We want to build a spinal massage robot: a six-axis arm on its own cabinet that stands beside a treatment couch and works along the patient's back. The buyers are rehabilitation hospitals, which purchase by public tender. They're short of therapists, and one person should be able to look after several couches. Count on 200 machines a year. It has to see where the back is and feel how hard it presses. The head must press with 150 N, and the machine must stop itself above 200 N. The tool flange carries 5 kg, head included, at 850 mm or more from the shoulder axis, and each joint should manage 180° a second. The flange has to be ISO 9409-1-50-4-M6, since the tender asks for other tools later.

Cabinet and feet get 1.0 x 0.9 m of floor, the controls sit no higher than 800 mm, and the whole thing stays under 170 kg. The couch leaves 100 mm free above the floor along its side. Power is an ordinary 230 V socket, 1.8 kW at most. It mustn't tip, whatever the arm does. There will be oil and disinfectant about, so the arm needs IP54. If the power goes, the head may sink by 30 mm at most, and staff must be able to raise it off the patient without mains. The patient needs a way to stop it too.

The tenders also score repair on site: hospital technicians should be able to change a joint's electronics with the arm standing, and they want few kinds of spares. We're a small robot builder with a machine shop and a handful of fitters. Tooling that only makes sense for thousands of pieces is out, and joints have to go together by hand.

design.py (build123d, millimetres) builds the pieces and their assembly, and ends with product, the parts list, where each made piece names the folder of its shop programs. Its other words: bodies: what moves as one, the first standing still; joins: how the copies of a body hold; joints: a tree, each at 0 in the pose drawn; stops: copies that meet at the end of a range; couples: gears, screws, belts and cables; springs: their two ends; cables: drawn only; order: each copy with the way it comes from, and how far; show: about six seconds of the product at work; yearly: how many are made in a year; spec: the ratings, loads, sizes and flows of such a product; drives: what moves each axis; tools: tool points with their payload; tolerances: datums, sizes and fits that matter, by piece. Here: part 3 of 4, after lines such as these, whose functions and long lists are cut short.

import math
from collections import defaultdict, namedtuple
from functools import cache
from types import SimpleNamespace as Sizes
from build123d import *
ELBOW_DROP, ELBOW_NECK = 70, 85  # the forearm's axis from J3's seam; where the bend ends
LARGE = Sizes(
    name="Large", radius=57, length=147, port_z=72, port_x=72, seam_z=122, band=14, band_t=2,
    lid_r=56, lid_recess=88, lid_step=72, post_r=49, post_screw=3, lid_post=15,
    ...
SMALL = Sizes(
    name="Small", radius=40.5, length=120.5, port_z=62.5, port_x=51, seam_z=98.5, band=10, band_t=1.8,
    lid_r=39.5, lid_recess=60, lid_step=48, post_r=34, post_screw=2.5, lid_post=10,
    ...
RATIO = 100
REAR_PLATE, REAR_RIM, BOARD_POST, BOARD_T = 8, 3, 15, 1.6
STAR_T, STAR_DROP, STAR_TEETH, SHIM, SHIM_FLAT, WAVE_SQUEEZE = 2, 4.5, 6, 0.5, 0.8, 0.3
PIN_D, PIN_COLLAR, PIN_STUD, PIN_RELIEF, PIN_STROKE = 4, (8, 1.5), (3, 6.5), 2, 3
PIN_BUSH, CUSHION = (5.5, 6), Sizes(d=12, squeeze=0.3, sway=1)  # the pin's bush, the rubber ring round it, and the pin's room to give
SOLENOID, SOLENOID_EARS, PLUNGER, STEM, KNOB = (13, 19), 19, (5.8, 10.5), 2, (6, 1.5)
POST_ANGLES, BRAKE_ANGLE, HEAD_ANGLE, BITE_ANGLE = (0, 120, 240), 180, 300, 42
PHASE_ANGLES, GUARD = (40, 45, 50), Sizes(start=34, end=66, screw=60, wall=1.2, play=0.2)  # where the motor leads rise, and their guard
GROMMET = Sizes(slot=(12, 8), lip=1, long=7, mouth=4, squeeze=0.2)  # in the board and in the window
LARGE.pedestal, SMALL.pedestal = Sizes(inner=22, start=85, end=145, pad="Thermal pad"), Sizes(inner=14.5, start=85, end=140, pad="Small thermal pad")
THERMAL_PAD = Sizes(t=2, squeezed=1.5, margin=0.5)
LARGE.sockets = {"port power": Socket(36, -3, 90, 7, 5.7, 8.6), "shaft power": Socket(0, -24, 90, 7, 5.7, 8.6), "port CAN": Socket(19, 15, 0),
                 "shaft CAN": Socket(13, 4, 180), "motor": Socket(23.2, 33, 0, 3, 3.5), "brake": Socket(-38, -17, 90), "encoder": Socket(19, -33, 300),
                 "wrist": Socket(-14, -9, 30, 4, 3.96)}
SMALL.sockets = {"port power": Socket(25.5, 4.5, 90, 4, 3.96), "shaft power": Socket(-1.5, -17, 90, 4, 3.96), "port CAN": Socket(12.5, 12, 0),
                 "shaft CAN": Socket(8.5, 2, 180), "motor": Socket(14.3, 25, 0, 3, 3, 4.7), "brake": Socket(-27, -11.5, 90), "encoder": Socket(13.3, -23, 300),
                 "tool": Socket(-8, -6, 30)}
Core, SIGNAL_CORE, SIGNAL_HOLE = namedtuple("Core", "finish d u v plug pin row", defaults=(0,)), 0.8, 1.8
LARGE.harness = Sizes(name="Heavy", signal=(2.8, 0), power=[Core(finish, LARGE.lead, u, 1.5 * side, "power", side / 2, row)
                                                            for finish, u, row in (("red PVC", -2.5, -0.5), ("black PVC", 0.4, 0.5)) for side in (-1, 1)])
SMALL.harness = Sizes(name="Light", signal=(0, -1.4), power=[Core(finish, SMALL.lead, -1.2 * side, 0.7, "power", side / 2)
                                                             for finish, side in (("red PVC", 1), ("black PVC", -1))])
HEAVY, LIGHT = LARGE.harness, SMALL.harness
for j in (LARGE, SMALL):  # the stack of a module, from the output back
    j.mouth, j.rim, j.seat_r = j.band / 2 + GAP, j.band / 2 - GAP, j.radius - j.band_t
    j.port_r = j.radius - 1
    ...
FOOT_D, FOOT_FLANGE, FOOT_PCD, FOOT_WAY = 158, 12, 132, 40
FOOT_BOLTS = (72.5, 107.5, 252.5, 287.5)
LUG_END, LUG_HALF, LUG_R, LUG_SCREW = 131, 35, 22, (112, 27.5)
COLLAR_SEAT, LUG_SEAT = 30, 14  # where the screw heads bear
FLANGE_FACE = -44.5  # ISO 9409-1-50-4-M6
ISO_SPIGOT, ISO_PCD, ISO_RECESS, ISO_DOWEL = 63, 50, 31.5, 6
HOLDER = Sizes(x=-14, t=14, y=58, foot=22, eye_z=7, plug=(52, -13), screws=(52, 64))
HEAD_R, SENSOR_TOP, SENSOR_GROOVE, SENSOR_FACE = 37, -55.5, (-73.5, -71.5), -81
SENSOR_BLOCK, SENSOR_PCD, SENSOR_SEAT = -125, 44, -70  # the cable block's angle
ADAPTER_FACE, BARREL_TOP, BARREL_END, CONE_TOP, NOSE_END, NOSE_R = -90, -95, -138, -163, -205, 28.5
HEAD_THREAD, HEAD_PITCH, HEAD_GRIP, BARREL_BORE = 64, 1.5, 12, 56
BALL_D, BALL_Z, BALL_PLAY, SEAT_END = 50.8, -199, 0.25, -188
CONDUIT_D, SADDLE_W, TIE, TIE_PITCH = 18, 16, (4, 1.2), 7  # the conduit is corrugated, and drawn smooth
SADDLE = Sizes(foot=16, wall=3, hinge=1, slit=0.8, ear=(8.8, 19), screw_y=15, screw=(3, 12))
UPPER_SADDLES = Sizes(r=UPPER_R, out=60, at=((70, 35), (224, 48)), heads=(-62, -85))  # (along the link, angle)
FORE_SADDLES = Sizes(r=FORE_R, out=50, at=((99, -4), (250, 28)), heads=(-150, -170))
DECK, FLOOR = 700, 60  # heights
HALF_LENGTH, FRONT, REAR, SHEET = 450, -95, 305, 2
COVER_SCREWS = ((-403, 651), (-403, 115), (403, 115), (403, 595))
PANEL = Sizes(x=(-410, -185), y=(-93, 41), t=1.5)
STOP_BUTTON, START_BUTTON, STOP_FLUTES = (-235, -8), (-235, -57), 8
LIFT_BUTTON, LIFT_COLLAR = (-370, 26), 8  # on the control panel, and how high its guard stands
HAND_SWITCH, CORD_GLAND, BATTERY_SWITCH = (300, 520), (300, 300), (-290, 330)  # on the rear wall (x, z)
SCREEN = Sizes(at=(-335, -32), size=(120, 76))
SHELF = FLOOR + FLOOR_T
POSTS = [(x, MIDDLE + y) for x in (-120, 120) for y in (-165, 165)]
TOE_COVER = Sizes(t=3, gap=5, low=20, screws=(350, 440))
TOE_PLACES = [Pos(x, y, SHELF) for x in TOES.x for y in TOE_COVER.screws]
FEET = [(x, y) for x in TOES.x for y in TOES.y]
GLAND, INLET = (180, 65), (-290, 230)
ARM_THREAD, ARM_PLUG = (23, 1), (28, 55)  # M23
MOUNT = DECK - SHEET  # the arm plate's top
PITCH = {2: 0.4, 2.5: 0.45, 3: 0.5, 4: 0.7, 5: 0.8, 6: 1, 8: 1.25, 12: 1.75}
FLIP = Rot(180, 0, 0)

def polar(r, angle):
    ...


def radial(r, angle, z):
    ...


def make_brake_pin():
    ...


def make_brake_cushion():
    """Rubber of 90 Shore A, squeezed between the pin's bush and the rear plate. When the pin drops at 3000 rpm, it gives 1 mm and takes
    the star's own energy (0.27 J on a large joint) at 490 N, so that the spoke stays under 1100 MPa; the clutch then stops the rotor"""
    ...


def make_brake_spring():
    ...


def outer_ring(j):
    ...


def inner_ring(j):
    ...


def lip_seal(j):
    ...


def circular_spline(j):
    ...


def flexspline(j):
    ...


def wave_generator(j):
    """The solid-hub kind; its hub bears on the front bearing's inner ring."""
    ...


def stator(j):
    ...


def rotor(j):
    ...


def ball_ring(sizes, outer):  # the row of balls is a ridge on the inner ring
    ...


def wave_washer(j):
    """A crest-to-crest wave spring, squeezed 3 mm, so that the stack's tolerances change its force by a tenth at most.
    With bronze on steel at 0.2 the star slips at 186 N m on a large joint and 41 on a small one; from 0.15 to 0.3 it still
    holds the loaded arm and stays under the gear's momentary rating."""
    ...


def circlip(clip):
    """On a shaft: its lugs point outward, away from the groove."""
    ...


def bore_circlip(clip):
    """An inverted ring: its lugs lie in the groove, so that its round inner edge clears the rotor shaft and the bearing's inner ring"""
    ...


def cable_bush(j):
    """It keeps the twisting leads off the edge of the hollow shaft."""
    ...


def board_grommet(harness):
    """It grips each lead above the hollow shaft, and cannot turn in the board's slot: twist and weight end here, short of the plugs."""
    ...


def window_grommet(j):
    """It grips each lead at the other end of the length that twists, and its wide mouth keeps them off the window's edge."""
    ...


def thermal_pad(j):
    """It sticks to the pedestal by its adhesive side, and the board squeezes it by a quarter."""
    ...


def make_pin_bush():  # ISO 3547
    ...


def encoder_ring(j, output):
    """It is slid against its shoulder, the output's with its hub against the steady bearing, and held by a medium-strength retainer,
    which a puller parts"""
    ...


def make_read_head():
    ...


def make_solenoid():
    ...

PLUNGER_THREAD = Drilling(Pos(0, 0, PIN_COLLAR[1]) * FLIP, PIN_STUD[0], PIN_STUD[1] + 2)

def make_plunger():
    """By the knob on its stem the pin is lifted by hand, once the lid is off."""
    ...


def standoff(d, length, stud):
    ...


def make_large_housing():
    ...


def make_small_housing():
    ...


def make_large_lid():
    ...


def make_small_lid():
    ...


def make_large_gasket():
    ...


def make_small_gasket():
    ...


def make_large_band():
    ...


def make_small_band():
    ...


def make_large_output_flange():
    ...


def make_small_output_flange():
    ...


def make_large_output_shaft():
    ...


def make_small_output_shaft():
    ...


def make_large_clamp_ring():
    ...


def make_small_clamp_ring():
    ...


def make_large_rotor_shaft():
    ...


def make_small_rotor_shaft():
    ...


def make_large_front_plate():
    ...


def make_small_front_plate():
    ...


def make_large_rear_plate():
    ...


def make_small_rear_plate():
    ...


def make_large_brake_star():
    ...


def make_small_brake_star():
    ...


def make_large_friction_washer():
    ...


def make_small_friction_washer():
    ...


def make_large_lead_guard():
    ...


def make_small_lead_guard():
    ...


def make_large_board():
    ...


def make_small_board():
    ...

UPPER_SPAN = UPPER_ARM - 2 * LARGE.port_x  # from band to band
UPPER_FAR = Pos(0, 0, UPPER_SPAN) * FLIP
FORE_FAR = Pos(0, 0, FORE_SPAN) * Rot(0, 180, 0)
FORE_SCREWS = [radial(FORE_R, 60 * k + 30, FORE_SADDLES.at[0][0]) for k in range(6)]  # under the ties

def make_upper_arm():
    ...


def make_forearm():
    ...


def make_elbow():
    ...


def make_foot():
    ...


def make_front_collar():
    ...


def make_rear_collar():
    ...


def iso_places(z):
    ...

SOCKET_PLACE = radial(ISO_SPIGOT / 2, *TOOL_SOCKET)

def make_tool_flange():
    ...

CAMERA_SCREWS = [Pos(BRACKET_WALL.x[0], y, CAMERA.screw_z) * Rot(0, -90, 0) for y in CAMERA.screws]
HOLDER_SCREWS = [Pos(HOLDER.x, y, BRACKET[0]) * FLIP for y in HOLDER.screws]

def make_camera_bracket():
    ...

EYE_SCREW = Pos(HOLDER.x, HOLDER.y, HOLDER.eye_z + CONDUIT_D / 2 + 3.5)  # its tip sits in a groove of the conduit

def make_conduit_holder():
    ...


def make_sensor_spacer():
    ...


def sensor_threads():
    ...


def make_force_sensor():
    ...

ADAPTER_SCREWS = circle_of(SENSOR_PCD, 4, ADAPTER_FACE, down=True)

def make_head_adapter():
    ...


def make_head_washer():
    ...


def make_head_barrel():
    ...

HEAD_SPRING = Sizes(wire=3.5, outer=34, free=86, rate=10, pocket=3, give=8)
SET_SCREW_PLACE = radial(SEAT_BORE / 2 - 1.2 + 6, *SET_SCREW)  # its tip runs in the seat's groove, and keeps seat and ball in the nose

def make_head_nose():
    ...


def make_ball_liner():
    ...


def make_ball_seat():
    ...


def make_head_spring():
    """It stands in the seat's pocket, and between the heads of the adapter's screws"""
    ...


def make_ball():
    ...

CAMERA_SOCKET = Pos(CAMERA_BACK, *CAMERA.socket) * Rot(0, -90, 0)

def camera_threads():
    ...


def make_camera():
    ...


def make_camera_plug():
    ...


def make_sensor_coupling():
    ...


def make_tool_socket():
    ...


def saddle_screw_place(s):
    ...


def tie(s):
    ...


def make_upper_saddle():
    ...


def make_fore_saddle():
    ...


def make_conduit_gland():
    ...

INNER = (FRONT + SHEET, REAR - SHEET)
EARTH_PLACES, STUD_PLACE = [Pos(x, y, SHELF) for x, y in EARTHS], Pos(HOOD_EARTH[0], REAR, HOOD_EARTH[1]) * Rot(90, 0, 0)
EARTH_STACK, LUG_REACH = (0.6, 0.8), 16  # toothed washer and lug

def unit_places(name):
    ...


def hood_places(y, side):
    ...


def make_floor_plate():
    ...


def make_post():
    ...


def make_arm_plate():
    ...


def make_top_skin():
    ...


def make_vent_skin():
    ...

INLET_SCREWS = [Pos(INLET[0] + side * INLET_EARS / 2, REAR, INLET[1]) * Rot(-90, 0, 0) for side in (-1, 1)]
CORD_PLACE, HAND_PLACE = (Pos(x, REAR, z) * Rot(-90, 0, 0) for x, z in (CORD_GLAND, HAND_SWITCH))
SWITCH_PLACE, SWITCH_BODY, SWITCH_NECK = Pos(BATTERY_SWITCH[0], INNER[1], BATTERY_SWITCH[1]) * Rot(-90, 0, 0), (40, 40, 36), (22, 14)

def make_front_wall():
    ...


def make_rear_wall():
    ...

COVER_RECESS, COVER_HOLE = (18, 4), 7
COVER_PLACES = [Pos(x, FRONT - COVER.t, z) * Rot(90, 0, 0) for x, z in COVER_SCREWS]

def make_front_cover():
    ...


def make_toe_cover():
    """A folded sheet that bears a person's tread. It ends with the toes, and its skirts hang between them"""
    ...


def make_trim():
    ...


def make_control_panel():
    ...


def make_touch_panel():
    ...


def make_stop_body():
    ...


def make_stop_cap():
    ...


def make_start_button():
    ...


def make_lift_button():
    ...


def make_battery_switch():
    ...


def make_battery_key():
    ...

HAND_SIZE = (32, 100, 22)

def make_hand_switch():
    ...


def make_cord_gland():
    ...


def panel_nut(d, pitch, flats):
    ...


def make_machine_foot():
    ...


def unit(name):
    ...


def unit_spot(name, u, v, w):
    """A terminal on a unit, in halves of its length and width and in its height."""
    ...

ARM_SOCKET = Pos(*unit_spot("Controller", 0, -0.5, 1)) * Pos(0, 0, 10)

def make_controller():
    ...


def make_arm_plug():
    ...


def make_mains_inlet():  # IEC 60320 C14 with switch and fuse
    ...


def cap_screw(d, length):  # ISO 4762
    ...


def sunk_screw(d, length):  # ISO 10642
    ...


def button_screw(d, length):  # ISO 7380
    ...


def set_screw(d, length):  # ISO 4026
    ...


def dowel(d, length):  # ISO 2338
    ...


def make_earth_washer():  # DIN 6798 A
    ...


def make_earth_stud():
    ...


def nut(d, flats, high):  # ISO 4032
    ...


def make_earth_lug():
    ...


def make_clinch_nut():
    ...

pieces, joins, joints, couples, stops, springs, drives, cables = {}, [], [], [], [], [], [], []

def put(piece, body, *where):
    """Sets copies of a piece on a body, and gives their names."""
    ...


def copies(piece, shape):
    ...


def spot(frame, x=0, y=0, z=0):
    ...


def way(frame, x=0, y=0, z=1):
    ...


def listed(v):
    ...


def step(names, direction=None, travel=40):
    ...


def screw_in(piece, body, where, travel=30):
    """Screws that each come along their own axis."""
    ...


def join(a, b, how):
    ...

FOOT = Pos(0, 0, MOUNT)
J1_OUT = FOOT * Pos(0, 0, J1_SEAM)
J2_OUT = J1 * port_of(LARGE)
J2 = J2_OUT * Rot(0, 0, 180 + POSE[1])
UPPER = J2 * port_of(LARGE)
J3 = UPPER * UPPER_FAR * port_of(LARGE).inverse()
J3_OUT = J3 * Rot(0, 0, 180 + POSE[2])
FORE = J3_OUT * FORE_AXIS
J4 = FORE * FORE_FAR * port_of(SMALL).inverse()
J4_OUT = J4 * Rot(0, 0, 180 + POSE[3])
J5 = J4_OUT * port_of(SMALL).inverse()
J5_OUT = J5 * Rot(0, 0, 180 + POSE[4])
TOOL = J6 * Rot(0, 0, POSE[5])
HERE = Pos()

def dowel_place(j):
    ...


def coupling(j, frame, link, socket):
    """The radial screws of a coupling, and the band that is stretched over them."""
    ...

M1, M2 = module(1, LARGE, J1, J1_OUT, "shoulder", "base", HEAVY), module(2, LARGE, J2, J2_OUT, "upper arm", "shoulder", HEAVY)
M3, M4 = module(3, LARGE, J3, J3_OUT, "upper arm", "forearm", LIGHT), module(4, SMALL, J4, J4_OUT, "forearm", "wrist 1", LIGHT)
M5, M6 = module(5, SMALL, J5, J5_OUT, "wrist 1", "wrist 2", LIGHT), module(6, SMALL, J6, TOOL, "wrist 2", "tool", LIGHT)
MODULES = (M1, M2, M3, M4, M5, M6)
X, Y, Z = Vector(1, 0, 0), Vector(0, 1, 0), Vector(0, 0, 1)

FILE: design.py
def cabinet():
    fixed = lambda piece, *where: put(piece, "base", *(where or [HERE]))
    floor, top, posts = fixed("Floor plate"), fixed("Arm plate"), fixed("Post", *(Pos(x, y, SHELF) for x, y in POSTS))
    skin, vent, front, rear = (fixed(p) for p in ("Top skin", "Vent skin", "Front wall", "Rear wall"))
    nuts = fixed("Clinch nut", *(Pos(x, INNER[0], z) * Rot(-90, 0, 0) for x, z in COVER_SCREWS))
    panel, screen = fixed("Control panel"), fixed("Touch panel", Pos(*SCREEN.at, MOUNT))
    stop, start = Pos(*STOP_BUTTON, DECK + PANEL.t), Pos(*START_BUTTON, DECK + PANEL.t)
    under = lambda at: Pos(*at, MOUNT) * FLIP
    fit = lambda name, side=Z, travel=100: [step(fixed(name), side, travel), step(fixed("Unit screw", *(p * Pos(0, 0, 2) for p in unit_places(name))), Z, 150)]
    joins.extend([[post, plate[0], "weld"] for post in posts for plate in (floor, top)])  # MIG fillets
    joins.extend([[a[0], b[0], "weld"] for a in (skin, vent) for b in (front, rear)])  # TIG corner seams, ground flush
    joins.extend([[n, front[0], "press"] for n in nuts])
    stud = fixed("Earth stud", STUD_PLACE)
    join(stud, rear, "press")
    earthing = lambda top, *seats: [step(fixed(piece, *(p * Pos(0, 0, z) for p in seats)), way(seats[0]))
                                    for piece, z in (("Earth washer", 0), ("Earth lug", EARTH_STACK[0]), (top, sum(EARTH_STACK)))]
    for a, b in ((panel, skin), (screen, skin)):
        join(a, b, "glue")
    return [
        step(floor), step(posts, Z), step(top, Z), step(fixed("Machine foot", *(Pos(x, y, 0) for x, y in FEET)), -Z, 90),
        *fit("Controller", X, 600), *fit("Buffer battery", Y, 150), *fit("Power supply"), *fit("Computer"), *fit("Logic supply"),
        *earthing("Earth screw", *EARTH_PLACES),
        {"group": "hood", "steps": [
            step(front), step(nuts, Y), step(skin, Y), step(vent, Y), step(rear, Y), step(stud, Y), step(panel, Z), step(screen, -Z),
            *earthing("Earth nut", STUD_PLACE * Pos(0, 0, SHEET)),
            step(fixed("Stop button", stop) + fixed("Stop button cap", stop), Z, 60), step(fixed("Start button", start), Z, 60),
            step(fixed("Lift button", Pos(*LIFT_BUTTON, DECK + PANEL.t)), Z, 60), step(fixed("Conduit gland", Pos(*GLAND, DECK) * Rot(0, 0, 180)), Z),
            step([*fixed("Stop nut", under(STOP_BUTTON)), *fixed("Start nut", under(START_BUTTON), under(LIFT_BUTTON)), *fixed("Gland nut", under(GLAND))], -Z, 50),
            step(fixed("Cord gland", CORD_PLACE), Y), step(fixed("Cord nut", CORD_PLACE * Pos(0, 0, -SHEET) * FLIP), -Y),
            step(fixed("Battery switch", SWITCH_PLACE) + fixed("Battery key", SWITCH_PLACE), -Y, 60), step(fixed("Switch nut", SWITCH_PLACE * Pos(0, 0, SHEET)), Y),
            step(fixed("Mains inlet", INLET_PLACE), Y), step(fixed("Inlet screw", *(p * Pos(0, 0, 3) for p in INLET_SCREWS)), Y)]},
        step(["@hood"], Z, DECK), step(fixed("Hood screw", *hood_places(FRONT, -1)), -Y), step(fixed("Hood screw", *hood_places(REAR, 1)), Y),
        step(fixed("Toe cover"), Z), step(fixed("Cover screw", *(p * Pos(0, 0, TOE_COVER.t) for p in TOE_PLACES)), Z)]


def close_cabinet():
    """The arm is plugged in through the service opening, and the cover goes on last."""
    cover, trim, switch = put("Front cover", "base", HERE), put("Trim", "base", HERE), put("Hand switch", "base", HAND_PLACE)
    join(trim, cover, "glue")
    join(switch, ["Rear wall-1"], "magnet")
    return [
        step(put("Arm plug", "base", ARM_SOCKET), Z, 30), step(switch, Y),
        {"group": "cover", "steps": [step(cover), step(trim, -Y)]}, step(["@cover"], -Y),
        step(put("Cover screw", "base", *(p * Pos(0, 0, -COVER_RECESS[1]) for p in COVER_PLACES)), -Y)]


INLET_PLACE = Pos(INLET[0], REAR, INLET[1]) * Rot(-90, 0, 0)


def arm():
    foot, upper, elbow, fore = put("Foot", "base", FOOT), put("Upper arm", "upper arm", UPPER), put("Elbow", "forearm", J3_OUT), put("Forearm", "forearm", FORE)
    flange = put("Tool flange", "tool", TOOL)
    keys = put("Large dowel", "upper arm", UPPER * dowel_place(LARGE), UPPER * UPPER_FAR * dowel_place(LARGE)) + put("Small dowel", "forearm", FORE * FORE_FAR * dowel_place(SMALL))
    joins.extend([[keys[0], upper[0], "press"], [keys[1], upper[0], "press"], [keys[2], fore[0], "press"], [elbow[0], fore[0], "glue"]])
    steps = [
        step(foot), M1.build, step(M1.name, Z), *coupling(LARGE, J1_OUT, "base", foot),
        M2.build, step(M2.name, way(J2)), *coupling(LARGE, J2_OUT, "shoulder", M1.shell),
        {"group": "upper arm", "steps": [step(upper), step(keys[:1], -way(UPPER)), step(keys[1:2], way(UPPER))]},
        step(["@upper arm"], way(UPPER)), *coupling(LARGE, UPPER, "upper arm", M2.shell),
        M3.build, step(M3.name, way(UPPER)), *coupling(LARGE, UPPER * UPPER_FAR, "upper arm", M3.shell),
        {"group": "forearm", "steps": [step(elbow), step(fore, way(FORE), 50), *screw_in("Elbow screw", "forearm", [FORE * p for p in FORE_SCREWS]), step(keys[2:], way(FORE))]},
        step(["@forearm"], -way(J3)), *coupling(LARGE, J3_OUT, "forearm", elbow),
        M4.build, step(M4.name, way(FORE)), *coupling(SMALL, FORE * FORE_FAR, "forearm", M4.shell),
        M5.build, step(M5.name, -way(J4)), *coupling(SMALL, J4_OUT, "wrist 1", M5.shell),
        M6.build, step(M6.name, -way(J5)), *coupling(SMALL, J5_OUT, "wrist 2", M6.shell),
        {"group": "flange", "steps": [step(flange), step(put("Tool socket", "tool", TOOL * SOCKET_PLACE), way(TOOL * SOCKET_PLACE))]},
        step(["@flange"], -way(TOOL)), *coupling(SMALL, TOOL, "tool", flange), *(s for m in MODULES for s in m.closing)]
    return [
        {"group": "arm", "steps": steps}, step(["@arm"], Z),
        step(put("Rear collar", "base", FOOT), Y, 100), step(put("Front collar", "base", FOOT), -Y, 100),
        step(put("Collar screw", "base", FOOT * Pos(LUG_SCREW[0], -LUG_SEAT, LUG_SCREW[1]) * Rot(90, 0, 0)), -Y, 60),
        step(put("Foot screw", "base", *(FOOT * Pos(*polar(FOOT_PCD / 2, a), COLLAR_SEAT) for a in FOOT_BOLTS)), Z, 50)]


COUPLING_PLACE = Pos(HOLDER.x, *HOLDER.plug) * Rot(0, -90, 0)
PLUG_PLACE = CAMERA_SOCKET * Pos(0, 0, 22)


def tool():
    on = lambda piece, *where: put(piece, "tool", *(TOOL * p for p in where or [HERE]))
    up, down, back = way(TOOL), -way(TOOL), way(TOOL, 1, 0, 0)
    key, holder, lead = on("Tool dowel", Pos(ISO_PCD / 2, 0, FLANGE_FACE - 16)), on("Conduit holder"), on("Sensor coupling", COUPLING_PLACE)
    join(key, ["Tool flange-1"], "press")
    # The ball rolls without end about every axis
    joints.append({"name": "ball", "type": "ball", "on": "tool", "moves": "ball", "at": listed(spot(TOOL, z=BALL_Z)), "axis": listed(up), "range": [-180, 180]})
    return [
        step(key, down),
        {"group": "camera", "steps": [
            step(on("Camera bracket")), step(on("Camera"), back), step(on("Camera screw", *CAMERA_SCREWS), -back, 20), step(holder, up),
            step(on("Holder screw", *HOLDER_SCREWS), down), step(lead, -back), step(on("Eye screw", EYE_SCREW), up)]},
        step(["@camera"], down, 80), step(on("Camera plug", PLUG_PLACE), -back), step(on("Sensor spacer"), down), step(on("Force sensor"), down),
        step(on("Sensor screw", *iso_places(SENSOR_SEAT)), down, 60), step(on("Head adapter"), down), step(on("Adapter screw", *ADAPTER_SCREWS), down, 50),
        step(on("Head washer"), down), step(on("Head barrel"), down),
        {"group": "nose", "steps": [step(on("Head nose")), step(on("Ball liner"), up, 80), step(put("Ball", "ball", TOOL * Pos(0, 0, BALL_Z)), up, 100),
                                    step(on("Ball seat"), up, 60), step(on("Seat screw", SET_SCREW_PLACE), way(TOOL * SET_SCREW_PLACE)),
                                    step(on("Head spring"), up)]},
        step(["@nose"], down, 90)]

def saddle_places(frame, s):
    return [frame * Pos(0, 0, along) * Rot(0, 0, angle) for along, angle in s.at]


def saddles(name, link, tube, frame, s):
    steps = []
    for at in saddle_places(frame, s):
        seat, ties = put(name + " saddle", link, at), put(name + " tie", link, *(at * Pos(0, 0, side * TIE_PITCH / 2) for side in (-1, 1)))
        joins.extend([[t, other, "tie"] for t in ties for other in (seat[0], tube)])
        head = at * saddle_screw_place(s)
        steps += [step(seat, way(at, 1, 0, 0)), {"put": ties, "in_place": "tied"},
                  step(put("Saddle nut", link, head * Pos(0, 0, -SADDLE.ear[0]) * FLIP), way(at)), *screw_in("Saddle screw", link, [head])]
    return steps


order = [*cabinet(), *arm(), *tool(), *saddles("Upper", "upper arm", "Upper arm-1", UPPER, UPPER_SADDLES),
         *saddles("Fore", "forearm", "Forearm-1", FORE, FORE_SADDLES), *close_cabinet()]


# ================================================================ cables
BEND = 3.3  # a lead's bend radius, in diameters


def lead(d, finish, stations):
    """A cable along straight legs between (link, point) stations, with an arc at each corner."""
    points = [p for _, p in stations]
    legs = [b - a for a, b in zip(points, points[1:])]
    turns = [0, *(math.radians(a.get_angle(b)) for a, b in zip(legs, legs[1:])), 0]
    need = [turn and max(BEND * d * math.tan(turn / 2), 0.5) for turn in turns]
    share = [min(1, 0.97 * leg.length / max(a + b, 0.1)) for leg, a, b in zip(legs, need, need[1:])]
    through = [(stations[0][0], points[0], legs[0].normalized())]
    for k in range(1, len(points) - 1):
        (link, corner), a, b, reach = stations[k], legs[k - 1].normalized(), legs[k].normalized(), need[k] * min(share[k - 1], share[k])
        middle = [(link, corner + (b - a).normalized() * reach * math.tan(turns[k] / 4), (a + b).normalized())] if turns[k] > 1 else []
        through += [(link, corner - a * reach, a), *middle, (link, corner + b * reach, b)] if reach else [(link, corner, b)]
    through.append((stations[-1][0], points[-1], legs[-1].normalized()))
    cables.append({"d": d, "finish": finish, "through": [[link, listed(p), listed(along)] for link, p, along in through]})


def sweep_through(d, finish, stations):
    """A cable that hangs in free curves through (link, point) or (link, point, direction) stations."""
    points = [s[1] for s in stations]
    free = lambda k: (points[min(k + 1, len(points) - 1)] - points[max(k - 1, 0)]).normalized()
    cables.append({"d": d, "finish": finish, "through": [[s[0], listed(s[1]), listed(s[2] if s[2:] else free(k))] for k, s in enumerate(stations)]})


def on_link(link, frame, *points):
    return [(link, spot(frame, *p)) for p in points]


def socket_at(j, name, pin=0, row=0):
    """Where a lead enters its plug on the drive board, so many pitches beside and above the middle."""
    s = j.sockets[name]
    u, v = polar(pin * s.pitch, s.facing - 90)
    return s.x + u, s.y + v, j.board_z + BOARD_T + s.high + row * s.pitch


def cores(harness):
    """The power leads, the CAN pair and SAFE."""
    (u, v), signals = harness.signal, ((1, "blue PVC"), (0, "blue PVC"), (-1, "white PVC"))
    return harness.power + [Core(finish, SIGNAL_CORE, u + a, v + b, "CAN", pin) for pin, finish in signals for a, b in [polar(0.58 * SIGNAL_CORE, 120 * pin)]]


def twisted(links, frame, core, z0, z1, angle):
    """A core's stations along a length over which the bundle turns by an angle."""
    last = len(links) - 1
    return [(link, spot(frame * Rot(0, 0, angle * k / last), -core.v, core.u, z0 + (z1 - z0) * k / last)) for k, link in enumerate(links)]


def shaft_side(m, core, name):
    """From its plug in an arch to the board's grommet, and down the hollow shaft. The rear power lead arches over the front one."""
    j, pin = m.j, -core.pin if core.row else core.pin  # both cavities of a row have the same pole
    x, y, z = socket_at(j, name, pin, core.row)
    a, b = polar(1.2 * core.d, j.sockets[name].facing)
    apex = start = j.board_z + BOARD_T + GROMMET.lip + core.d * (core.finish == "black PVC")
    for _ in range(8):  # the corner rises until its arc begins above the grommet
        apex = start + BEND * core.d * math.tan(math.pi / 4 + math.atan2(apex - z, math.dist((x + a, y + b), (-core.v, core.u))) / 2)
    return (on_link(m.link, m.frame, (x, y, z), (x + a, y + b, z), (-core.v, core.u, apex))
            + twisted([m.link] * 2 + [m.out_link] * 3, m.frame, core, j.steady_z, j.hub_z, (m.frame.inverse() * m.out).orientation.Z))


def port_side(m, core):
    """From its plug down and through the window's grommet, and in a loose S to the middle of the side port."""
    j, (x, y, z) = m.j, socket_at(m.j, "port " + core.plug, core.pin, core.row)
    wy, wz, _ = j.window
    inside = Vector(-wy, j.port_z - wz).normalized().dot(Vector(core.u, core.v))
    rise, run = j.way_x - GROMMET.long - BEND * j.lead - 1.4 + core.v, j.floor_x - j.lead - 0.5 - inside
    return on_link(m.link, m.frame, (x, y, z), (rise, wy + core.u, z), (rise, wy + core.u, wz + core.v), (run, wy + core.u, wz + core.v), (run, core.u, j.port_z + core.v))


def in_cabinet(*points):
    return on_link("base", HERE, *points)


def between_units(d, finish, start, end, height):
    lead(d, finish, in_cabinet(start, (*start[:2], height), (*end[:2], height), end))


# Mains, 230 V 8 A: inlet with switch and 10 A fuse, three cores to the power supply, earth to the floor plate and from there to the hood.
# 48 V 31 A from the power supply to the controller. The buffer battery joins this bus through the battery switch, whose key is taken out
#   for service. Two contactors in the controller pass the bus on to the arm, fused at 32 A; the controller shares 1400 W among the joints,
#   and its braking resistor holds the bus under 52 V.
# 24 V 4 A from the logic supply to the computer, which feeds touch panel and camera. The logic supply hangs on the buffered bus, ahead of
#   the contactors. The controller feeds and reads the force sensor itself, so sensor and camera work on the battery too.
# Stop button (two channels), the patient's hand switch, more than 200 N at the force sensor, loss of its signal, or a mains failure: the drives
#   ramp down and unload the head. After 1 s at most a timed safety relay opens both contactors and the SAFE core, and the pins drop at rest.
#   Nothing bridges that relay: only the start button closes it again, and only once the stop button has been released.
# Lift button (two contacts, which must agree): an input of the controller, with no line to relay or contactors. While it is held, and the
#   contactors are closed, the head rises slowly. The rescue, also on the battery, is: release the stop, press start, hold lift.
# Arm bus, from the arm plug and from board to board. Up to J3: two red and two black leads of 2.5 mm2, in all four cavities of each plug,
#   so that a 23 A contact carries 16 A. Behind the 10 A fuse on J3's board: one of 1.5 mm2 each. Beside them run the blue CAN pair and the
#   white SAFE core. The contacts click into their keyed plugs after threading. Each length that twists is held at both ends, by the board's
#   grommet and by the next window's, or the arm plug's clamp, or the tool socket's; it grows by 0.7 mm at most, which its bends give.
#   SAFE, 48 V fused at 1 A, enables the gate drivers and alone feeds the brake solenoids, so that no turning motor can keep a pin lifted.
#   CAN ends in 120 ohms in the controller and on J6's board. The tool socket has CAN and 12 V 0.3 A from that board.
# Each board makes 12 V and 3.3 V, and drives its motor (orange, three phases, 35 V of back EMF at 180 degrees a second: 23 A peak on
#   J1 to J3, 6.2 A on J4 to J6), its brake solenoid (yellow, 0.33 A to lift, one joint after the other, then chopped to 12 V) and both
#   tracks of its read head (grey, 3.3 V).
# In cabinet and conduit, pairs, mains cords and signal leads of several cores are drawn as one cable each; plugs are not drawn
for core in cores(HEAVY):
    plug, down = spot(ARM_SOCKET, -core.v, core.u, ARM_PLUG[1]), shaft_side(M1, core, "shaft " + core.plug)
    lead(core.d, core.finish, in_cabinet(tuple(plug), (plug.X, plug.Y, 300), (-core.v, core.u, 500)) + down[::-1])
    lead(core.d, core.finish, port_side(M1, core) + shaft_side(M2, core, "shaft " + core.plug)[::-1])
    facing = core._replace(v=-core.v, pin=-core.pin if core.row else core.pin)  # J3's port looks back at J2's
    lead(core.d, core.finish, port_side(M2, core) + twisted(["upper arm"] * 5, UPPER, core, 30, UPPER_SPAN - 30, 180) + port_side(M3, facing)[::-1])
for core in cores(LIGHT):
    bend = on_link("forearm", J3_OUT, (-core.v, core.u, -35 - 0.4 * core.v), (35 - 0.4 * core.v, core.u, -ELBOW_DROP - core.v))
    lead(core.d, core.finish, shaft_side(M3, core, "wrist" if core.plug == "power" else "shaft CAN") + bend + port_side(M4, core)[::-1])
    for m, onward in ((M4, M5), (M5, M6)):
        lead(core.d, core.finish, shaft_side(m, core, "shaft " + core.plug) + port_side(onward, core)[::-1])
for k, finish in enumerate(("red PVC", "black PVC", "blue PVC", "blue PVC")):  # the tool's 12 V and CAN, two cores in each power hole
    hole = LIGHT.power[k // 2]
    core = Core(finish, hole.d / 2, hole.u + (k % 2 - 0.5) * hole.d / 2, hole.v, "tool", 2 - k)
    pin = polar(core.d, 90 * k)
    lead(core.d, finish, shaft_side(M6, core, "tool") + on_link("tool", TOOL * SOCKET_PLACE, (*pin, -ISO_SPIGOT / 2), (*pin, -8)))
for m in MODULES:
    j = m.j
    for pin, angle in zip((1, 0, -1), PHASE_ANGLES):
        (x, y, z), rise = socket_at(j, "motor", pin), polar(j.phase_r, angle)
        lead(j.phase_lead, "orange PVC", on_link(m.link, m.frame, (*rise, j.spring_z), (*rise, z), (x, y, z)))
    for pole in (-0.5, 0.5):
        x, y, z = socket_at(j, "brake", pole)
        lead(1, "yellow PVC", on_link(m.link, m.frame, (1.2 * pole - j.pin_r, -SOLENOID[0] / 2, z), (x, y, z)))
    x, y, z = socket_at(j, "encoder")
    rise, low = polar(j.rear_bore / 2 - 2.5, HEAD_ANGLE), j.deck_z + 4
    lead(1.6, "grey PVC", on_link(m.link, m.frame, (*polar(j.ring_r + 8.5, HEAD_ANGLE), low), (*rise, low), (*rise, z), (x, y, z)))
end = unit_spot("Power supply", 0, 0.2, 1)
lead(7, "black PVC", in_cabinet((INLET[0], REAR - 28, INLET[1]), (INLET[0], 215, INLET[1]), (*end[:2], INLET[1]), end))
into_lug = lambda seat: [tuple(spot(seat, 0, -LUG_REACH - out, EARTH_STACK[0] + 2.2)) for out in (25, 0)]
frame_lug, bond_lug, hood_lug = (into_lug(p) for p in (*EARTH_PLACES, STUD_PLACE * Pos(0, 0, SHEET)))
lead(3, "green PVC", in_cabinet((INLET[0], REAR - 28, INLET[1] - 16), (INLET[0], 250, INLET[1] - 16), (*frame_lug[0][:2], INLET[1] - 16), *frame_lug))
lead(3, "green PVC", in_cabinet(*hood_lug[::-1], (*bond_lug[0][:2], hood_lug[0][2]), *bond_lug))
between_units(8, "red PVC", unit_spot("Power supply", 0.4, -0.2, 1), unit_spot("Controller", -0.7, 0, 1), 200)
for side, end in ((1, unit_spot("Buffer battery", -0.5, -0.5, 1)), (-1, unit_spot("Controller", -0.4, 0.6, 1))):
    x, y, z = spot(SWITCH_PLACE, 0, -10 * side, -SWITCH_BODY[2])
    lead(8, "red PVC", in_cabinet((x, y, z), (x, end[1], z), (*end[:2], z), end))
between_units(5, "red PVC", unit_spot("Controller", 0.8, 0.6, 1), unit_spot("Logic supply", -0.6, -0.5, 1), 190)
between_units(5, "red PVC", unit_spot("Logic supply", 0.6, -0.5, 1), unit_spot("Computer", 0.6, 0.5, 1), 170)
between_units(5, "blue PVC", unit_spot("Computer", -0.7, 0.5, 1), unit_spot("Controller", 0.7, 0, 1), 170)
between_units(5, "yellow PVC", unit_spot("Controller", -0.6, -0.5, 1), (*STOP_BUTTON, DECK + PANEL.t - 38), 400)
between_units(4, "grey PVC", unit_spot("Controller", -0.4, -0.5, 1), (*START_BUTTON, DECK + PANEL.t - 32), 420)
between_units(4, "grey PVC", unit_spot("Controller", -0.5, -0.1, 1), (*LIFT_BUTTON, DECK + PANEL.t - 32), 380)
plug, (x, z) = unit_spot("Controller", 0.4, 0.6, 1), CORD_GLAND  # the hand switch's cord is coiled, and reaches 2.5 m
lead(4, "yellow PVC", in_cabinet(plug, (*plug[:2], z), (x, plug[1], z), (x, REAR + 45, z), (x, REAR + HAND_SIZE[2] / 2, z + 100), tuple(spot(HAND_PLACE, 0, HAND_SIZE[1] / 2, HAND_SIZE[2] / 2))))
between_units(5, "grey PVC", unit_spot("Computer", -0.6, 0, 1), (*SCREEN.at, MOUNT - 14), 450)
for start, shift in ((unit_spot("Computer", 0, 0.5, 1), -3), (unit_spot("Controller", 0.5, -0.5, 1), 3)):  # camera and force sensor, to the conduit
    between_units(5, "black PVC", start, (GLAND[0], GLAND[1] + shift, DECK - 10), 480 + 4 * shift)
through_saddles = lambda link, frame, s: [(link, spot(at, s.out, 0, side * SADDLE_W / 2), way(at)) for at in saddle_places(frame, s) for side in (-1, 1)]
hung = lambda link, *points: [(link, Vector(p)) for p in points]
EYE = TOOL * Pos(HOLDER.x, HOLDER.y, HOLDER.eye_z)
sweep_through(CONDUIT_D, "grey plastic", [
    ("base", Vector(GLAND[0] + 30, GLAND[1], DECK + 14), X),  # a bight of 650 mm lies on the deck
    *hung("base", *((x, y, DECK + 10) for x, y in ((280, 75), (312, 125), (296, 200), (258, 270), (190, 294), (90, 288), (-18, 266), (-88, 231)))),
    *hung("shoulder", (-108, 160, 714), (-88, 92, 750), (-84, 84, 815)), *through_saddles("upper arm", UPPER, UPPER_SADDLES),
    *hung("upper arm", (-75, 306, 957), (-33, 329, 965)), *hung("forearm", (9, 345, 986), (34, 360, 1017), (42, 358, 1052), (46, 330, 1088)),
    *through_saddles("forearm", FORE, FORE_SADDLES), *hung("forearm", (58, 204, 1314), (69, 174, 1355)),
    *hung("wrist 1", (64, 132, 1389), (58, 83, 1386), (53, 27, 1356)), *hung("wrist 2", (41, -18, 1327), (24, -54, 1293), (-6, -81, 1263)),
    *hung("tool", (-45, -92, 1247), (-100, -89, 1246), (-153, -68, 1266), (-173, -32, 1287)),
    *(("tool", spot(EYE, side * HOLDER.t / 2), way(EYE, 1, 0, 0)) for side in (-1, 1))])
block = TOOL * radial(HEAD_R + 1, SENSOR_BLOCK, (SENSOR_GROOVE[1] + SENSOR_TOP) / 2)
sweep_through(4.5, "black PVC", [("tool", spot(block, 0, -9), way(block, 0, -1, 0)), *on_link("tool", TOOL, (-52, -8, -52), (-70, 18, -34), (-74, 48, -16), (-58, 56, -8)),
                                 ("tool", spot(TOOL * COUPLING_PLACE, z=27), -way(TOOL * COUPLING_PLACE))])
behind = ("tool", spot(EYE, HOLDER.t / 2), -way(EYE, 1, 0, 0))
sweep_through(4.5, "black PVC", [("tool", spot(TOOL * COUPLING_PLACE, z=-14), -way(TOOL * COUPLING_PLACE)), *on_link("tool", TOOL, (18, 58, -8), (16, 64, 7)), behind])
sweep_through(6, "black PVC", [("tool", spot(TOOL * PLUG_PLACE, z=56), way(TOOL * PLUG_PLACE)),
                               *on_link("tool", TOOL, (-54, -44, -38), (-42, -46, -48), (0, -45, -50), (28, -38, -57), (44, -8, -60), (40, 44, -60), (28, 62, -32), (22, 60, 2)), behind])


# ================================================================ what is made, and what is bought
def made(name, material, finish, **more):
    pieces[name] = {"folder": name.lower().replace(" ", "_"), "material": material, "finish": finish, **more}


def bought(name, what, finish=None, material=None, grams=None, **more):
    pieces[name] = {"bought": what, **{k: v for k, v in (("finish", finish), ("material", material), ("grams", grams)) if v}, **more}


def thread(d, pitch, start, end, male=False):
    return {"male": male, "d": d, "pitch": pitch, "from": listed(start), "to": listed(end)}


def threads_of(holes):
    return [thread(h.d, PITCH[h.d], h.at.position, spot(h.at, z=-h.depth)) for h in holes]


def along_z(d, pitch, z0, z1, male=False):
    return thread(d, pitch, (0, 0, z0), (0, 0, z1), male)


ALU, CASTING, BLACK, SATIN = "aluminium 6061-T6", "aluminium A356", "#1d1f23 paint", "aluminium"
for j in (LARGE, SMALL):
    size, g, d = j.name + " ", j.grams, j.post_screw
    made(size + "housing", CASTING, BLACK)
    made(size + "lid", "ABS", "#26282c plastic")
    made(size + "gasket", "foam", "black rubber")  # closed-cell EPDM
    made(size + "band", "silicone", "#c9c9c4 plastic")
    for piece in ("output flange", "clamp ring", "front plate", "rear plate"):
        made(size + piece, ALU, SATIN)
    made(size + "output shaft", "aluminium 7075-T6", SATIN)
    made(size + "rotor shaft", "stainless steel 303", "stainless steel")
    made(size + "brake star", "spring steel", "blackened steel")
    made(size + "friction washer", "phosphor bronze", "phosphor bronze")
    made(size + "lead guard", "PA12", "white plastic")
    made(size + "board", "FR4", "green plastic")
    rollers = "crossed roller bearing {} x {} x {}".format(*j.bearing)
    bought(size + "crossed roller outer ring", rollers, "steel", "bearing steel 100Cr6", g.outer)
    bought(size + "crossed roller inner ring", rollers, "steel", "bearing steel 100Cr6", g.inner)
    gear = f"strain wave gear set, size {j.gear}, {RATIO}:1, {j.momentary} N m momentary"
    bought(size + "circular spline", gear, "blackened steel", "steel", g.spline)
    bought(size + "flexspline", gear, "steel", "steel", g.cup)
    bought(size + "wave generator", gear, "steel", "steel", g.wave)
    motor = f"frameless torque motor {j.stator[0]} x {j.stator[2]}, 48 V {j.watts} W, 0.11 N m/A"
    bought(size + "stator", motor, "copper", "steel", g.stator)
    bought(size + "rotor", motor, "nickel", "steel", g.rotor)
    balls = "ball bearing {} 2RS, {} x {} x {}".format(j.ball_name, *j.ball)  # the front one keeps the gear's grease from motor and brake
    bought(size + "ball inner ring", balls, "steel", grams=g.ball * 0.4)
    bought(size + "ball outer ring", balls, "steel", grams=g.ball * 0.6)
    bought(size + "lip seal", "rotary lip seal {} x {} x {}".format(*j.seal), "black rubber", "rubber NBR")
    bought(size + "wave washer", f"crest-to-crest wave spring {j.star_clip.seat} x {j.clutch.d}, {j.clutch.free} free, {j.clutch.newtons} N at {j.star_z - SHIM - j.spring_z}",
           "steel", "spring steel", flexible=True)
    bought(size + "cable bush", f"flanged cable bush for a {j.tube[1]} mm bore", "black plastic", "PA6")
    for piece, kind, clip in (("circlip", "circlip DIN 471", j.star_clip), ("front circlip", "circlip DIN 471", j.wave_clip),
                              ("bore circlip", "inverted internal circlip JV", j.bore_clip)):
        bought(size + piece, f"{kind} {clip.seat} x {clip.t}", "blackened steel", "spring steel", flexible=True)
    for piece in ("steady inner ring", "steady outer ring"):  # between rotor and output shaft, at the encoder rings
        bought(size + piece, "ball bearing {} ZZ, {} x {} x {}".format(j.steady_name, *j.steady), "steel", grams=g.steady / 2)
    holes = f"{len(j.harness.power)} x {j.lead} and {SIGNAL_HOLE} mm"
    bought(size + "window grommet", f"slit strain-relief grommet for a {j.window[2]} mm hole, leads {holes}", "black rubber", "rubber EPDM")
    bought(j.harness.name + " board grommet", "slit strain-relief grommet for a {} x {} slot, leads {}".format(*GROMMET.slot, holes), "black rubber", "rubber EPDM")
    bought(size + "motor encoder ring", f"magnetic absolute encoder ring {2 * j.ring_r:g} x {j.wave_clip.seat}, 17 bit", "blackened steel", "steel")
    bought(size + "output encoder ring", f"magnetic absolute encoder ring {2 * j.ring_r:g} x {j.steady[0]} with hub, 19 bit", "blackened steel", "steel")
    for piece, length, stud in (("board post", BOARD_POST, 8), ("lid post", j.lid_post, 6)):
        bought(size + piece, f"hexagon standoff M{d} x {length}, male and female", "brass", "brass",
               threads=[along_z(d, PITCH[d], 0, -stud, True), along_z(d, PITCH[d], length, length - 7)])
    bought(j.pedestal.pad, f"soft insulating thermal pad {THERMAL_PAD.t} mm, 5 W/m K, adhesive on one side, die-cut", "grey rubber", "silicone", g.pad)
    bought(size + "coupling screw", "ISO10642 M{}x{}".format(*j.coupling))
    bought(size + "dowel", "ISO2338 {}x{}".format(*j.dowel))
    bought(size + "lid screw", f"ISO4762 M{d}x8", "blackened steel")
    bought(size + "guard screw", f"ISO4762 M{d}x8")
    bought(size + "bearing screw", "ISO10642 M{}x{}".format(*j.bearing_screw))
    for piece, sizes in (("cup", j.cup_screw), ("spline", j.spline_screw), ("output", j.output_screw)):
        bought(f"{size}{piece} screw", "ISO4762 M{}x{}".format(*sizes))
made("Brake pin", "case-hardening steel 16MnCr5", "steel", threads=[along_z(PIN_STUD[0], PITCH[PIN_STUD[0]], PIN_COLLAR[1] + PIN_RELIEF, PIN_COLLAR[1] + PIN_STUD[1], True)])
made("Brake spring", "spring steel", "steel")
made("Brake cushion", "rubber NBR", "black rubber")
bought("Pin bush", "dry bearing bush ISO 3547 {} x {} x {}, steel with PTFE".format(PIN_D, *PIN_BUSH), "steel", "steel")
bought("Solenoid", "tubular pull solenoid 13 x 19 with conical pole and hand knob, 24 V 4 W, 3 N at 3 mm on a 48 V pulse", "zinc steel", "steel", 12)
bought("Plunger", pieces["Solenoid"]["bought"], "nickel", "steel", 3, threads=threads_of([PLUNGER_THREAD]))
bought("Read head", "two-track magnetic absolute encoder read head with non-volatile turn counter, 3.3 V", "black plastic", "PBT-GF30", 4)
for piece in ("Upper arm", "Forearm", "Tool flange"):
    made(piece, ALU, BLACK)
made("Elbow", CASTING, BLACK)
for piece in ("Foot", "Front collar", "Rear collar", "Camera bracket", "Conduit holder"):
    made(piece, ALU, SATIN)
made("Sensor spacer", ALU, BLACK)
spigot_thread = lambda shoulder: along_z(HEAD_THREAD, HEAD_PITCH, shoulder - 3, shoulder - HEAD_GRIP, True)
seat_thread = lambda face: along_z(HEAD_THREAD, HEAD_PITCH, face, face - HEAD_GRIP - 1)
made("Head adapter", ALU, SATIN, threads=[spigot_thread(BARREL_TOP)])
made("Head barrel", ALU, SATIN, threads=[seat_thread(BARREL_TOP), spigot_thread(BARREL_END)])
made("Head nose", ALU, SATIN, threads=[seat_thread(BARREL_END)])
made("Head washer", "acetal (POM)", "black plastic")
made("Ball seat", "PTFE", "white plastic")
made("Ball liner", "PTFE", "white plastic")
bought("Head spring", "compression spring {} x {} x {}, {} N/mm".format(HEAD_SPRING.wire, HEAD_SPRING.outer, HEAD_SPRING.free, HEAD_SPRING.rate),
       "steel", "spring steel", 54)
bought("Ball", "polished phenolic ball, 2 inch", "#14183a plastic", "bakelite", 115)
bought("Force sensor", "six-axis force and torque sensor, 500 N 18 N m, overload 300 %, 24 V 2 W", SATIN, "aluminium", 300, threads=threads_of(sensor_threads()))
bought("Camera", "depth camera 95 x 54 x 45, 24 V 5 W", SATIN, "aluminium", 230,
       threads=[*threads_of(camera_threads()), thread(12, 1, PLUG_PLACE.position, spot(PLUG_PLACE, z=-9))])
bought("Camera plug", "moulded M12 plug, 8 poles", "black plastic", "PA6", 22, threads=[along_z(12, 1, 0, -8, True)])
bought("Sensor coupling", "panel coupling M14 x 1, 8 poles", "nickel", "brass", 30, threads=[along_z(14, 1, HOLDER.t / 2, -9, True)])
bought("Tool socket", "M8 panel socket, 8 poles", "nickel", "brass", threads=[along_z(8, 1, 0, -8, True)])
for link in ("Upper", "Fore"):
    made(link + " saddle", "PA12", "#8d9094 plastic")
    bought(link + " tie", "cable tie 4 x " + ("300" if link == "Upper" else "250"), "#a9acb0 plastic", "PA6", flexible=True)
bought("Conduit gland", "elbow fitting M20 for corrugated conduit", "dark grey plastic", "PA6", threads=[along_z(20, 1.5, 0, -10, True)])
for piece in ("Floor plate", "Post", "Arm plate"):
    made(piece, "mild steel S235", "dark grey paint")
for piece in ("Top skin", "Vent skin", "Front wall", "Rear wall"):
    made(piece, "steel DC01", "#222428 paint")
made("Front cover", "ABS", "#2b2e31 plastic")
made("Trim", "aluminium 5052-H32", SATIN)
made("Toe cover", "aluminium 5052-H32", "#f2b90f paint")
made("Control panel", "acrylic", "#101114 plastic")
bought("Touch panel", "touch panel 5 inch, 24 V 3 W", "#08090b plastic", "PC", 180)
bought("Stop button", "emergency stop button 16 mm, two break contacts", "stainless steel", "stainless steel", 22, threads=[along_z(16, 1, 0, -16, True)])
bought("Stop button cap", pieces["Stop button"]["bought"], "#d01f45 plastic", "PA6", 6)
bought("Start button", "push button switch 19 mm", "stainless steel", "stainless steel", 20, threads=[along_z(19, 1, 0, -16, True)])
bought("Lift button", "push button switch 19 mm with guard collar, hold to run, two make contacts", "stainless steel", "stainless steel", 28, threads=[along_z(19, 1, 0, -16, True)])
bought("Battery switch", "two-pole battery isolator switch 60 V 32 A with removable key, M22", "black plastic", "PA6", 70, threads=[along_z(SWITCH_NECK[0], 1.5, 0, SWITCH_NECK[1], True)])
bought("Battery key", pieces["Battery switch"]["bought"], "red plastic", "PA6", 4)
bought("Hand switch", "patient's hand switch, break contact, with magnet and coiled cord", "dark grey plastic", "ABS", 70)
bought("Cord gland", "cord gland M12 for a 4 mm cord", "black plastic", "PA6", threads=[along_z(12, 1.5, 0, -8, True)])
PANEL_NUTS = {"Stop nut": (16, 1, 19), "Start nut": (19, 1, 22), "Gland nut": (20, 1.5, 24), "Cord nut": (12, 1.5, 17), "Switch nut": (SWITCH_NECK[0], 1.5, 27)}  # thread, pitch, flats
for piece, (d, pitch, flats) in PANEL_NUTS.items():
    bought(piece, f"panel lock nut M{d} x {pitch}", "nickel", "brass", threads=[along_z(d, pitch, 0, 4)])
bought("Machine foot", "machine foot 60 x 60 with rubber sole, M12", "black plastic", "PA6", 140, threads=[along_z(12, 1.75, FLOOR, SHELF - 2, True)])
bought("Power supply", "enclosed power supply 230 V to 48 V 1500 W", "zinc steel", "steel", 3000)
bought("Logic supply", "enclosed DC/DC converter 48 V to 24 V 100 W", "zinc steel", "steel", 480)
bought("Controller", "robot controller 48 V with safety contactors, timed safety relay, 32 A arm fuse, 4 A logic fuse, braking resistor, force sensor input and CAN",
       "dark grey paint", "aluminium", 1100, threads=[thread(*ARM_THREAD, ARM_SOCKET.position, spot(ARM_SOCKET, z=-10))])
bought("Arm plug", "keyed M23 hybrid plug with cable clamp, 4 x 28 A and signals", "nickel", "brass", 110, threads=[along_z(*ARM_THREAD, 0, -8, True)])
bought("Buffer battery", "DC buffer module 48 V 1.2 Ah, sealed lead-acid, with charger and 20 A fuse", "zinc steel", "steel", 2800)
bought("Computer", "fanless vision computer 24 V 40 W", "black paint", "aluminium", 1400)
bought("Earth washer", "toothed lock washer DIN 6798 A 5.3", "zinc steel", "spring steel")
bought("Earth lug", "crimp ring lug M5, 2.5 mm2", "nickel", "copper")
bought("Mains inlet", "mains inlet IEC C14 with switch and 10 A fuse", "black plastic", "PA6 V0", 35)
for piece, what in {"Ear screw": "ISO4762 M2x6", "Elbow screw": "ISO10642 M3x8", "Tool dowel": "ISO2338 6x24", "Camera screw": "ISO10642 M4x12",
                    "Holder screw": "ISO10642 M4x16", "Sensor screw": "ISO4762 M6x35", "Adapter screw": "ISO4762 M5x16",
                    "Unit screw": "ISO4762 M4x8", "Earth screw": "ISO4762 M5x10", "Earth stud": "STUD M5x12", "Earth nut": "ISO4032 M5",
                    "Inlet screw": "ISO7380 M3x6", "Clinch nut": "CLINCH M5", "Saddle nut": "ISO4032 M3"}.items():
    bought(piece, what)
for piece, what in {"Foot screw": "ISO4762 M8x40", "Collar screw": "ISO4762 M6x25", "Seat screw": "ISO4026 M3x6", "Eye screw": "ISO4026 M3x4", "Hood screw": "ISO7380 M5x10",
                    "Cover screw": "ISO7380 M5x10", "Saddle screw": "ISO4762 M{}x{}".format(*SADDLE.screw)}.items():
    bought(piece, what, "blackened steel")

if __name__ == "__main__":
    assembly = Compound(children=[
        *copies("Large housing", make_large_housing()),  # Large housing
        *copies("Large lid", make_large_lid()),  # Large lid
        *copies("Large gasket", make_large_gasket()),  # Large gasket
        *copies("Large band", make_large_band()),  # Large band
        *copies("Large output flange", make_large_output_flange()),  # Large output flange
        *copies("Large output shaft", make_large_output_shaft()),  # Large output shaft
        *copies("Large clamp ring", make_large_clamp_ring()),  # Large clamp ring
        *copies("Large rotor shaft", make_large_rotor_shaft()),  # Large rotor shaft
        *copies("Large front plate", make_large_front_plate()),  # Large front plate
        *copies("Large rear plate", make_large_rear_plate()),  # Large rear plate
        *copies("Large brake star", make_large_brake_star()),  # Large brake star
        *copies("Large friction washer", make_large_friction_washer()),  # Large friction washer
        *copies("Large lead guard", make_large_lead_guard()),  # Large lead guard
        *copies("Large board", make_large_board()),  # Large board
        *copies("Large crossed roller outer ring", outer_ring(LARGE)),  # Large crossed roller outer ring
        *copies("Large crossed roller inner ring", inner_ring(LARGE)),  # Large crossed roller inner ring
        *copies("Large circular spline", circular_spline(LARGE)),  # Large circular spline
        *copies("Large flexspline", flexspline(LARGE)),  # Large flexspline
        *copies("Large wave generator", wave_generator(LARGE)),  # Large wave generator
        *copies("Large stator", stator(LARGE)),  # Large stator
        *copies("Large rotor", rotor(LARGE)),  # Large rotor
        *copies("Large ball inner ring", ball_ring(LARGE.ball, False)),  # Large ball inner ring
        *copies("Large ball outer ring", ball_ring(LARGE.ball, True)),  # Large ball outer ring
        *copies("Large lip seal", lip_seal(LARGE)),  # Large lip seal
        *copies("Large wave washer", wave_washer(LARGE)),  # Large wave washer
        *copies("Large cable bush", cable_bush(LARGE)),  # Large cable bush
        *copies("Large circlip", circlip(LARGE.star_clip)),  # Large circlip
        *copies("Large front circlip", circlip(LARGE.wave_clip)),  # Large front circlip
        *copies("Large bore circlip", bore_circlip(LARGE.bore_clip)),  # Large bore circlip
        *copies("Large steady inner ring", ball_ring(LARGE.steady, False)),  # Large steady inner ring
        *copies("Large steady outer ring", ball_ring(LARGE.steady, True)),  # Large steady outer ring
        *copies("Large window grommet", window_grommet(LARGE)),  # Large window grommet
        *copies("Heavy board grommet", board_grommet(HEAVY)),  # Heavy board grommet
        *copies("Large motor encoder ring", encoder_ring(LARGE, False)),  # Large motor encoder ring
        *copies("Large output encoder ring", encoder_ring(LARGE, True)),  # Large output encoder ring
        *copies("Large board post", standoff(LARGE.post_screw, BOARD_POST, 8)),  # Large board post
        *copies("Large lid post", standoff(LARGE.post_screw, LARGE.lid_post, 6)),  # Large lid post
        *copies("Thermal pad", thermal_pad(LARGE)),  # Thermal pad
        *copies("Large coupling screw", sunk_screw(*LARGE.coupling)),  # Large coupling screw
        *copies("Large dowel", dowel(*LARGE.dowel)),  # Large dowel
        *copies("Large lid screw", cap_screw(LARGE.post_screw, 8)),  # Large lid screw
        *copies("Large guard screw", cap_screw(LARGE.post_screw, 8)),  # Large guard screw
        *copies("Large bearing screw", sunk_screw(*LARGE.bearing_screw)),  # Large bearing screw
        *copies("Large cup screw", cap_screw(*LARGE.cup_screw)),  # Large cup screw
        *copies("Large spline screw", cap_screw(*LARGE.spline_screw)),  # Large spline screw
        *copies("Large output screw", cap_screw(*LARGE.output_screw)),  # Large output screw
        *copies("Small housing", make_small_housing()),  # Small housing
        *copies("Small lid", make_small_lid()),  # Small lid
        *copies("Small gasket", make_small_gasket()),  # Small gasket
        *copies("Small band", make_small_band()),  # Small band
        *copies("Small output flange", make_small_output_flange()),  # Small output flange
        *copies("Small output shaft", make_small_output_shaft()),  # Small output shaft
        *copies("Small clamp ring", make_small_clamp_ring()),  # Small clamp ring
        *copies("Small rotor shaft", make_small_rotor_shaft()),  # Small rotor shaft
        *copies("Small front plate", make_small_front_plate()),  # Small front plate
        *copies("Small rear plate", make_small_rear_plate()),  # Small rear plate
        *copies("Small brake star", make_small_brake_star()),  # Small brake star
        *copies("Small friction washer", make_small_friction_washer()),  # Small friction washer
        *copies("Small lead guard", make_small_lead_guard()),  # Small lead guard
        *copies("Small board", make_small_board()),  # Small board
        *copies("Small crossed roller outer ring", outer_ring(SMALL)),  # Small crossed roller outer ring
        *copies("Small crossed roller inner ring", inner_ring(SMALL)),  # Small crossed roller inner ring
        *copies("Small circular spline", circular_spline(SMALL)),  # Small circular spline
        *copies("Small flexspline", flexspline(SMALL)),  # Small flexspline
        *copies("Small wave generator", wave_generator(SMALL)),  # Small wave generator
        *copies("Small stator", stator(SMALL)),  # Small stator
        *copies("Small rotor", rotor(SMALL)),  # Small rotor
        *copies("Small ball inner ring", ball_ring(SMALL.ball, False)),  # Small ball inner ring
        *copies("Small ball outer ring", ball_ring(SMALL.ball, True)),  # Small ball outer ring
        *copies("Small lip seal", lip_seal(SMALL)),  # Small lip seal
        *copies("Small wave washer", wave_washer(SMALL)),  # Small wave washer
        *copies("Small cable bush", cable_bush(SMALL)),  # Small cable bush
        *copies("Small circlip", circlip(SMALL.star_clip)),  # Small circlip
        *copies("Small front circlip", circlip(SMALL.wave_clip)),  # Small front circlip
        *copies("Small bore circlip", bore_circlip(SMALL.bore_clip)),  # Small bore circlip
        *copies("Small steady inner ring", ball_ring(SMALL.steady, False)),  # Small steady inner ring
        *copies("Small steady outer ring", ball_ring(SMALL.steady, True)),  # Small steady outer ring
        *copies("Small window grommet", window_grommet(SMALL)),  # Small window grommet
        *copies("Light board grommet", board_grommet(LIGHT)),  # Light board grommet
        *copies("Small motor encoder ring", encoder_ring(SMALL, False)),  # Small motor encoder ring
        *copies("Small output encoder ring", encoder_ring(SMALL, True)),  # Small output encoder ring
        *copies("Small board post", standoff(SMALL.post_screw, BOARD_POST, 8)),  # Small board post
        *copies("Small lid post", standoff(SMALL.post_screw, SMALL.lid_post, 6)),  # Small lid post
        *copies("Small thermal pad", thermal_pad(SMALL)),  # Small thermal pad
        *copies("Small coupling screw", sunk_screw(*SMALL.coupling)),  # Small coupling screw
        *copies("Small dowel", dowel(*SMALL.dowel)),  # Small dowel
        *copies("Small lid screw", cap_screw(SMALL.post_screw, 8)),  # Small lid screw
        *copies("Small guard screw", cap_screw(SMALL.post_screw, 8)),  # Small guard screw

        *copies("Small bearing screw", sunk_screw(*SMALL.bearing_screw)),  # Small bearing screw
        *copies("Small cup screw", cap_screw(*SMALL.cup_screw)),  # Small cup screw
        *copies("Small spline screw", cap_screw(*SMALL.spline_screw)),  # Small spline screw
        *copies("Small output screw", cap_screw(*SMALL.output_screw)),  # Small output screw
        *copies("Brake pin", make_brake_pin()),  # Brake pin
        *copies("Brake spring", make_brake_spring()),  # Brake spring
        *copies("Brake cushion", make_brake_cushion()),  # Brake cushion
        *copies("Pin bush", make_pin_bush()),  # Pin bush
        *copies("Solenoid", make_solenoid()),  # Solenoid
        *copies("Plunger", make_plunger()),  # Plunger
        *copies("Read head", make_read_head()),  # Read head
        *copies("Upper arm", make_upper_arm()),  # Upper arm
        *copies("Elbow", make_elbow()),  # Elbow
        *copies("Forearm", make_forearm()),  # Forearm
        *copies("Foot", make_foot()),  # Foot
        *copies("Front collar", make_front_collar()),  # Front collar
        *copies("Rear collar", make_rear_collar()),  # Rear collar
        *copies("Tool flange", make_tool_flange()),  # Tool flange
        *copies("Tool socket", make_tool_socket()),  # Tool socket
        *copies("Camera bracket", make_camera_bracket()),  # Camera bracket
        *copies("Camera", make_camera()),  # Camera
        *copies("Camera plug", make_camera_plug()),  # Camera plug
        *copies("Conduit holder", make_conduit_holder()),  # Conduit holder
        *copies("Sensor coupling", make_sensor_coupling()),  # Sensor coupling
        *copies("Sensor spacer", make_sensor_spacer()),  # Sensor spacer
        *copies("Force sensor", make_force_sensor()),  # Force sensor
        *copies("Head adapter", make_head_adapter()),  # Head adapter
        *copies("Head washer", make_head_washer()),  # Head washer
        *copies("Head barrel", make_head_barrel()),  # Head barrel
        *copies("Head nose", make_head_nose()),  # Head nose
        *copies("Ball seat", make_ball_seat()),  # Ball seat
        *copies("Head spring", make_head_spring()),  # Head spring
        *copies("Ball liner", make_ball_liner()),  # Ball liner
        *copies("Ball", make_ball()),  # Ball
        *copies("Upper saddle", make_upper_saddle()),  # Upper saddle
        *copies("Fore saddle", make_fore_saddle()),  # Fore saddle
        *copies("Conduit gland", make_conduit_gland()),  # Conduit gland
        *copies("Floor plate", make_floor_plate()),  # Floor plate
        *copies("Post", make_post()),  # Post
        *copies("Arm plate", make_arm_plate()),  # Arm plate
        *copies("Top skin", make_top_skin()),  # Top skin
        *copies("Vent skin", make_vent_skin()),  # Vent skin
        *copies("Front wall", make_front_wall()),  # Front wall
        *copies("Rear wall", make_rear_wall()),  # Rear wall
        *copies("Front cover", make_front_cover()),  # Front cover
        *copies("Trim", make_trim()),  # Trim
        *copies("Toe cover", make_toe_cover()),  # Toe cover
        *copies("Control panel", make_control_panel()),  # Control panel
        *copies("Touch panel", make_touch_panel()),  # Touch panel
        *copies("Start button", make_start_button()),  # Start button
        *copies("Machine foot", make_machine_foot()),  # Machine foot
        *copies("Mains inlet", make_mains_inlet()),  # Mains inlet
        *copies("Clinch nut", make_clinch_nut()),  # Clinch nut
        *copies("Stop button", make_stop_body()),  # Stop button
        *copies("Stop button cap", make_stop_cap()),  # Stop button cap
        *copies("Upper tie", tie(UPPER_SADDLES)),  # Upper tie
        *copies("Fore tie", tie(FORE_SADDLES)),  # Fore tie
        *copies("Power supply", unit("Power supply")),  # Power supply
        *copies("Logic supply", unit("Logic supply")),  # Logic supply
        *copies("Controller", make_controller()),  # Controller
        *copies("Buffer battery", unit("Buffer battery")),  # Buffer battery
        *copies("Arm plug", make_arm_plug()),  # Arm plug
        *copies("Lift button", make_lift_button()),  # Lift button
        *copies("Battery switch", make_battery_switch()),  # Battery switch
        *copies("Battery key", make_battery_key()),  # Battery key
        *copies("Switch nut", panel_nut(*PANEL_NUTS["Switch nut"])),  # Switch nut
        *copies("Hand switch", make_hand_switch()),  # Hand switch
        *copies("Cord gland", make_cord_gland()),  # Cord gland
        *copies("Cord nut", panel_nut(*PANEL_NUTS["Cord nut"])),  # Cord nut
        *copies("Computer", unit("Computer")),  # Computer
        *copies("Stop nut", panel_nut(*PANEL_NUTS["Stop nut"])),  # Stop nut
        *copies("Start nut", panel_nut(*PANEL_NUTS["Start nut"])),  # Start nut
        *copies("Gland nut", panel_nut(*PANEL_NUTS["Gland nut"])),  # Gland nut
        *copies("Ear screw", cap_screw(2, 6)),  # Ear screw
        *copies("Elbow screw", sunk_screw(3, 8)),  # Elbow screw
        *copies("Tool dowel", dowel(6, 24)),  # Tool dowel
        *copies("Camera screw", sunk_screw(4, 12)),  # Camera screw
        *copies("Holder screw", sunk_screw(4, 16)),  # Holder screw
        *copies("Sensor screw", cap_screw(6, 35)),  # Sensor screw
        *copies("Adapter screw", cap_screw(5, 16)),  # Adapter screw
        *copies("Unit screw", cap_screw(4, 8)),  # Unit screw
        *copies("Earth washer", make_earth_washer()),  # Earth washer
        *copies("Earth lug", make_earth_lug()),  # Earth lug
        *copies("Earth screw", cap_screw(5, 10)),  # Earth screw
        *copies("Earth stud", make_earth_stud()),  # Earth stud
        *copies("Earth nut", nut(5, 8, 4.7)),  # Earth nut
        *copies("Saddle nut", nut(3, 5.5, 2.4)),  # Saddle nut
        *copies("Saddle screw", cap_screw(*SADDLE.screw)),  # Saddle screw
        *copies("Inlet screw", button_screw(3, 6)),  # Inlet screw
        *copies("Foot screw", cap_screw(8, 40)),  # Foot screw
        *copies("Collar screw", cap_screw(6, 25)),  # Collar screw
        *copies("Seat screw", set_screw(3, 6)),  # Seat screw
        *copies("Eye screw", set_screw(3, 4)),  # Eye screw
        *copies("Hood screw", button_screw(5, 10)),  # Hood screw
        *copies("Cover screw", button_screw(5, 10)),  # Cover screw
    ])

BRAKES = [f"J{n} brake" for n in range(1, 7)]
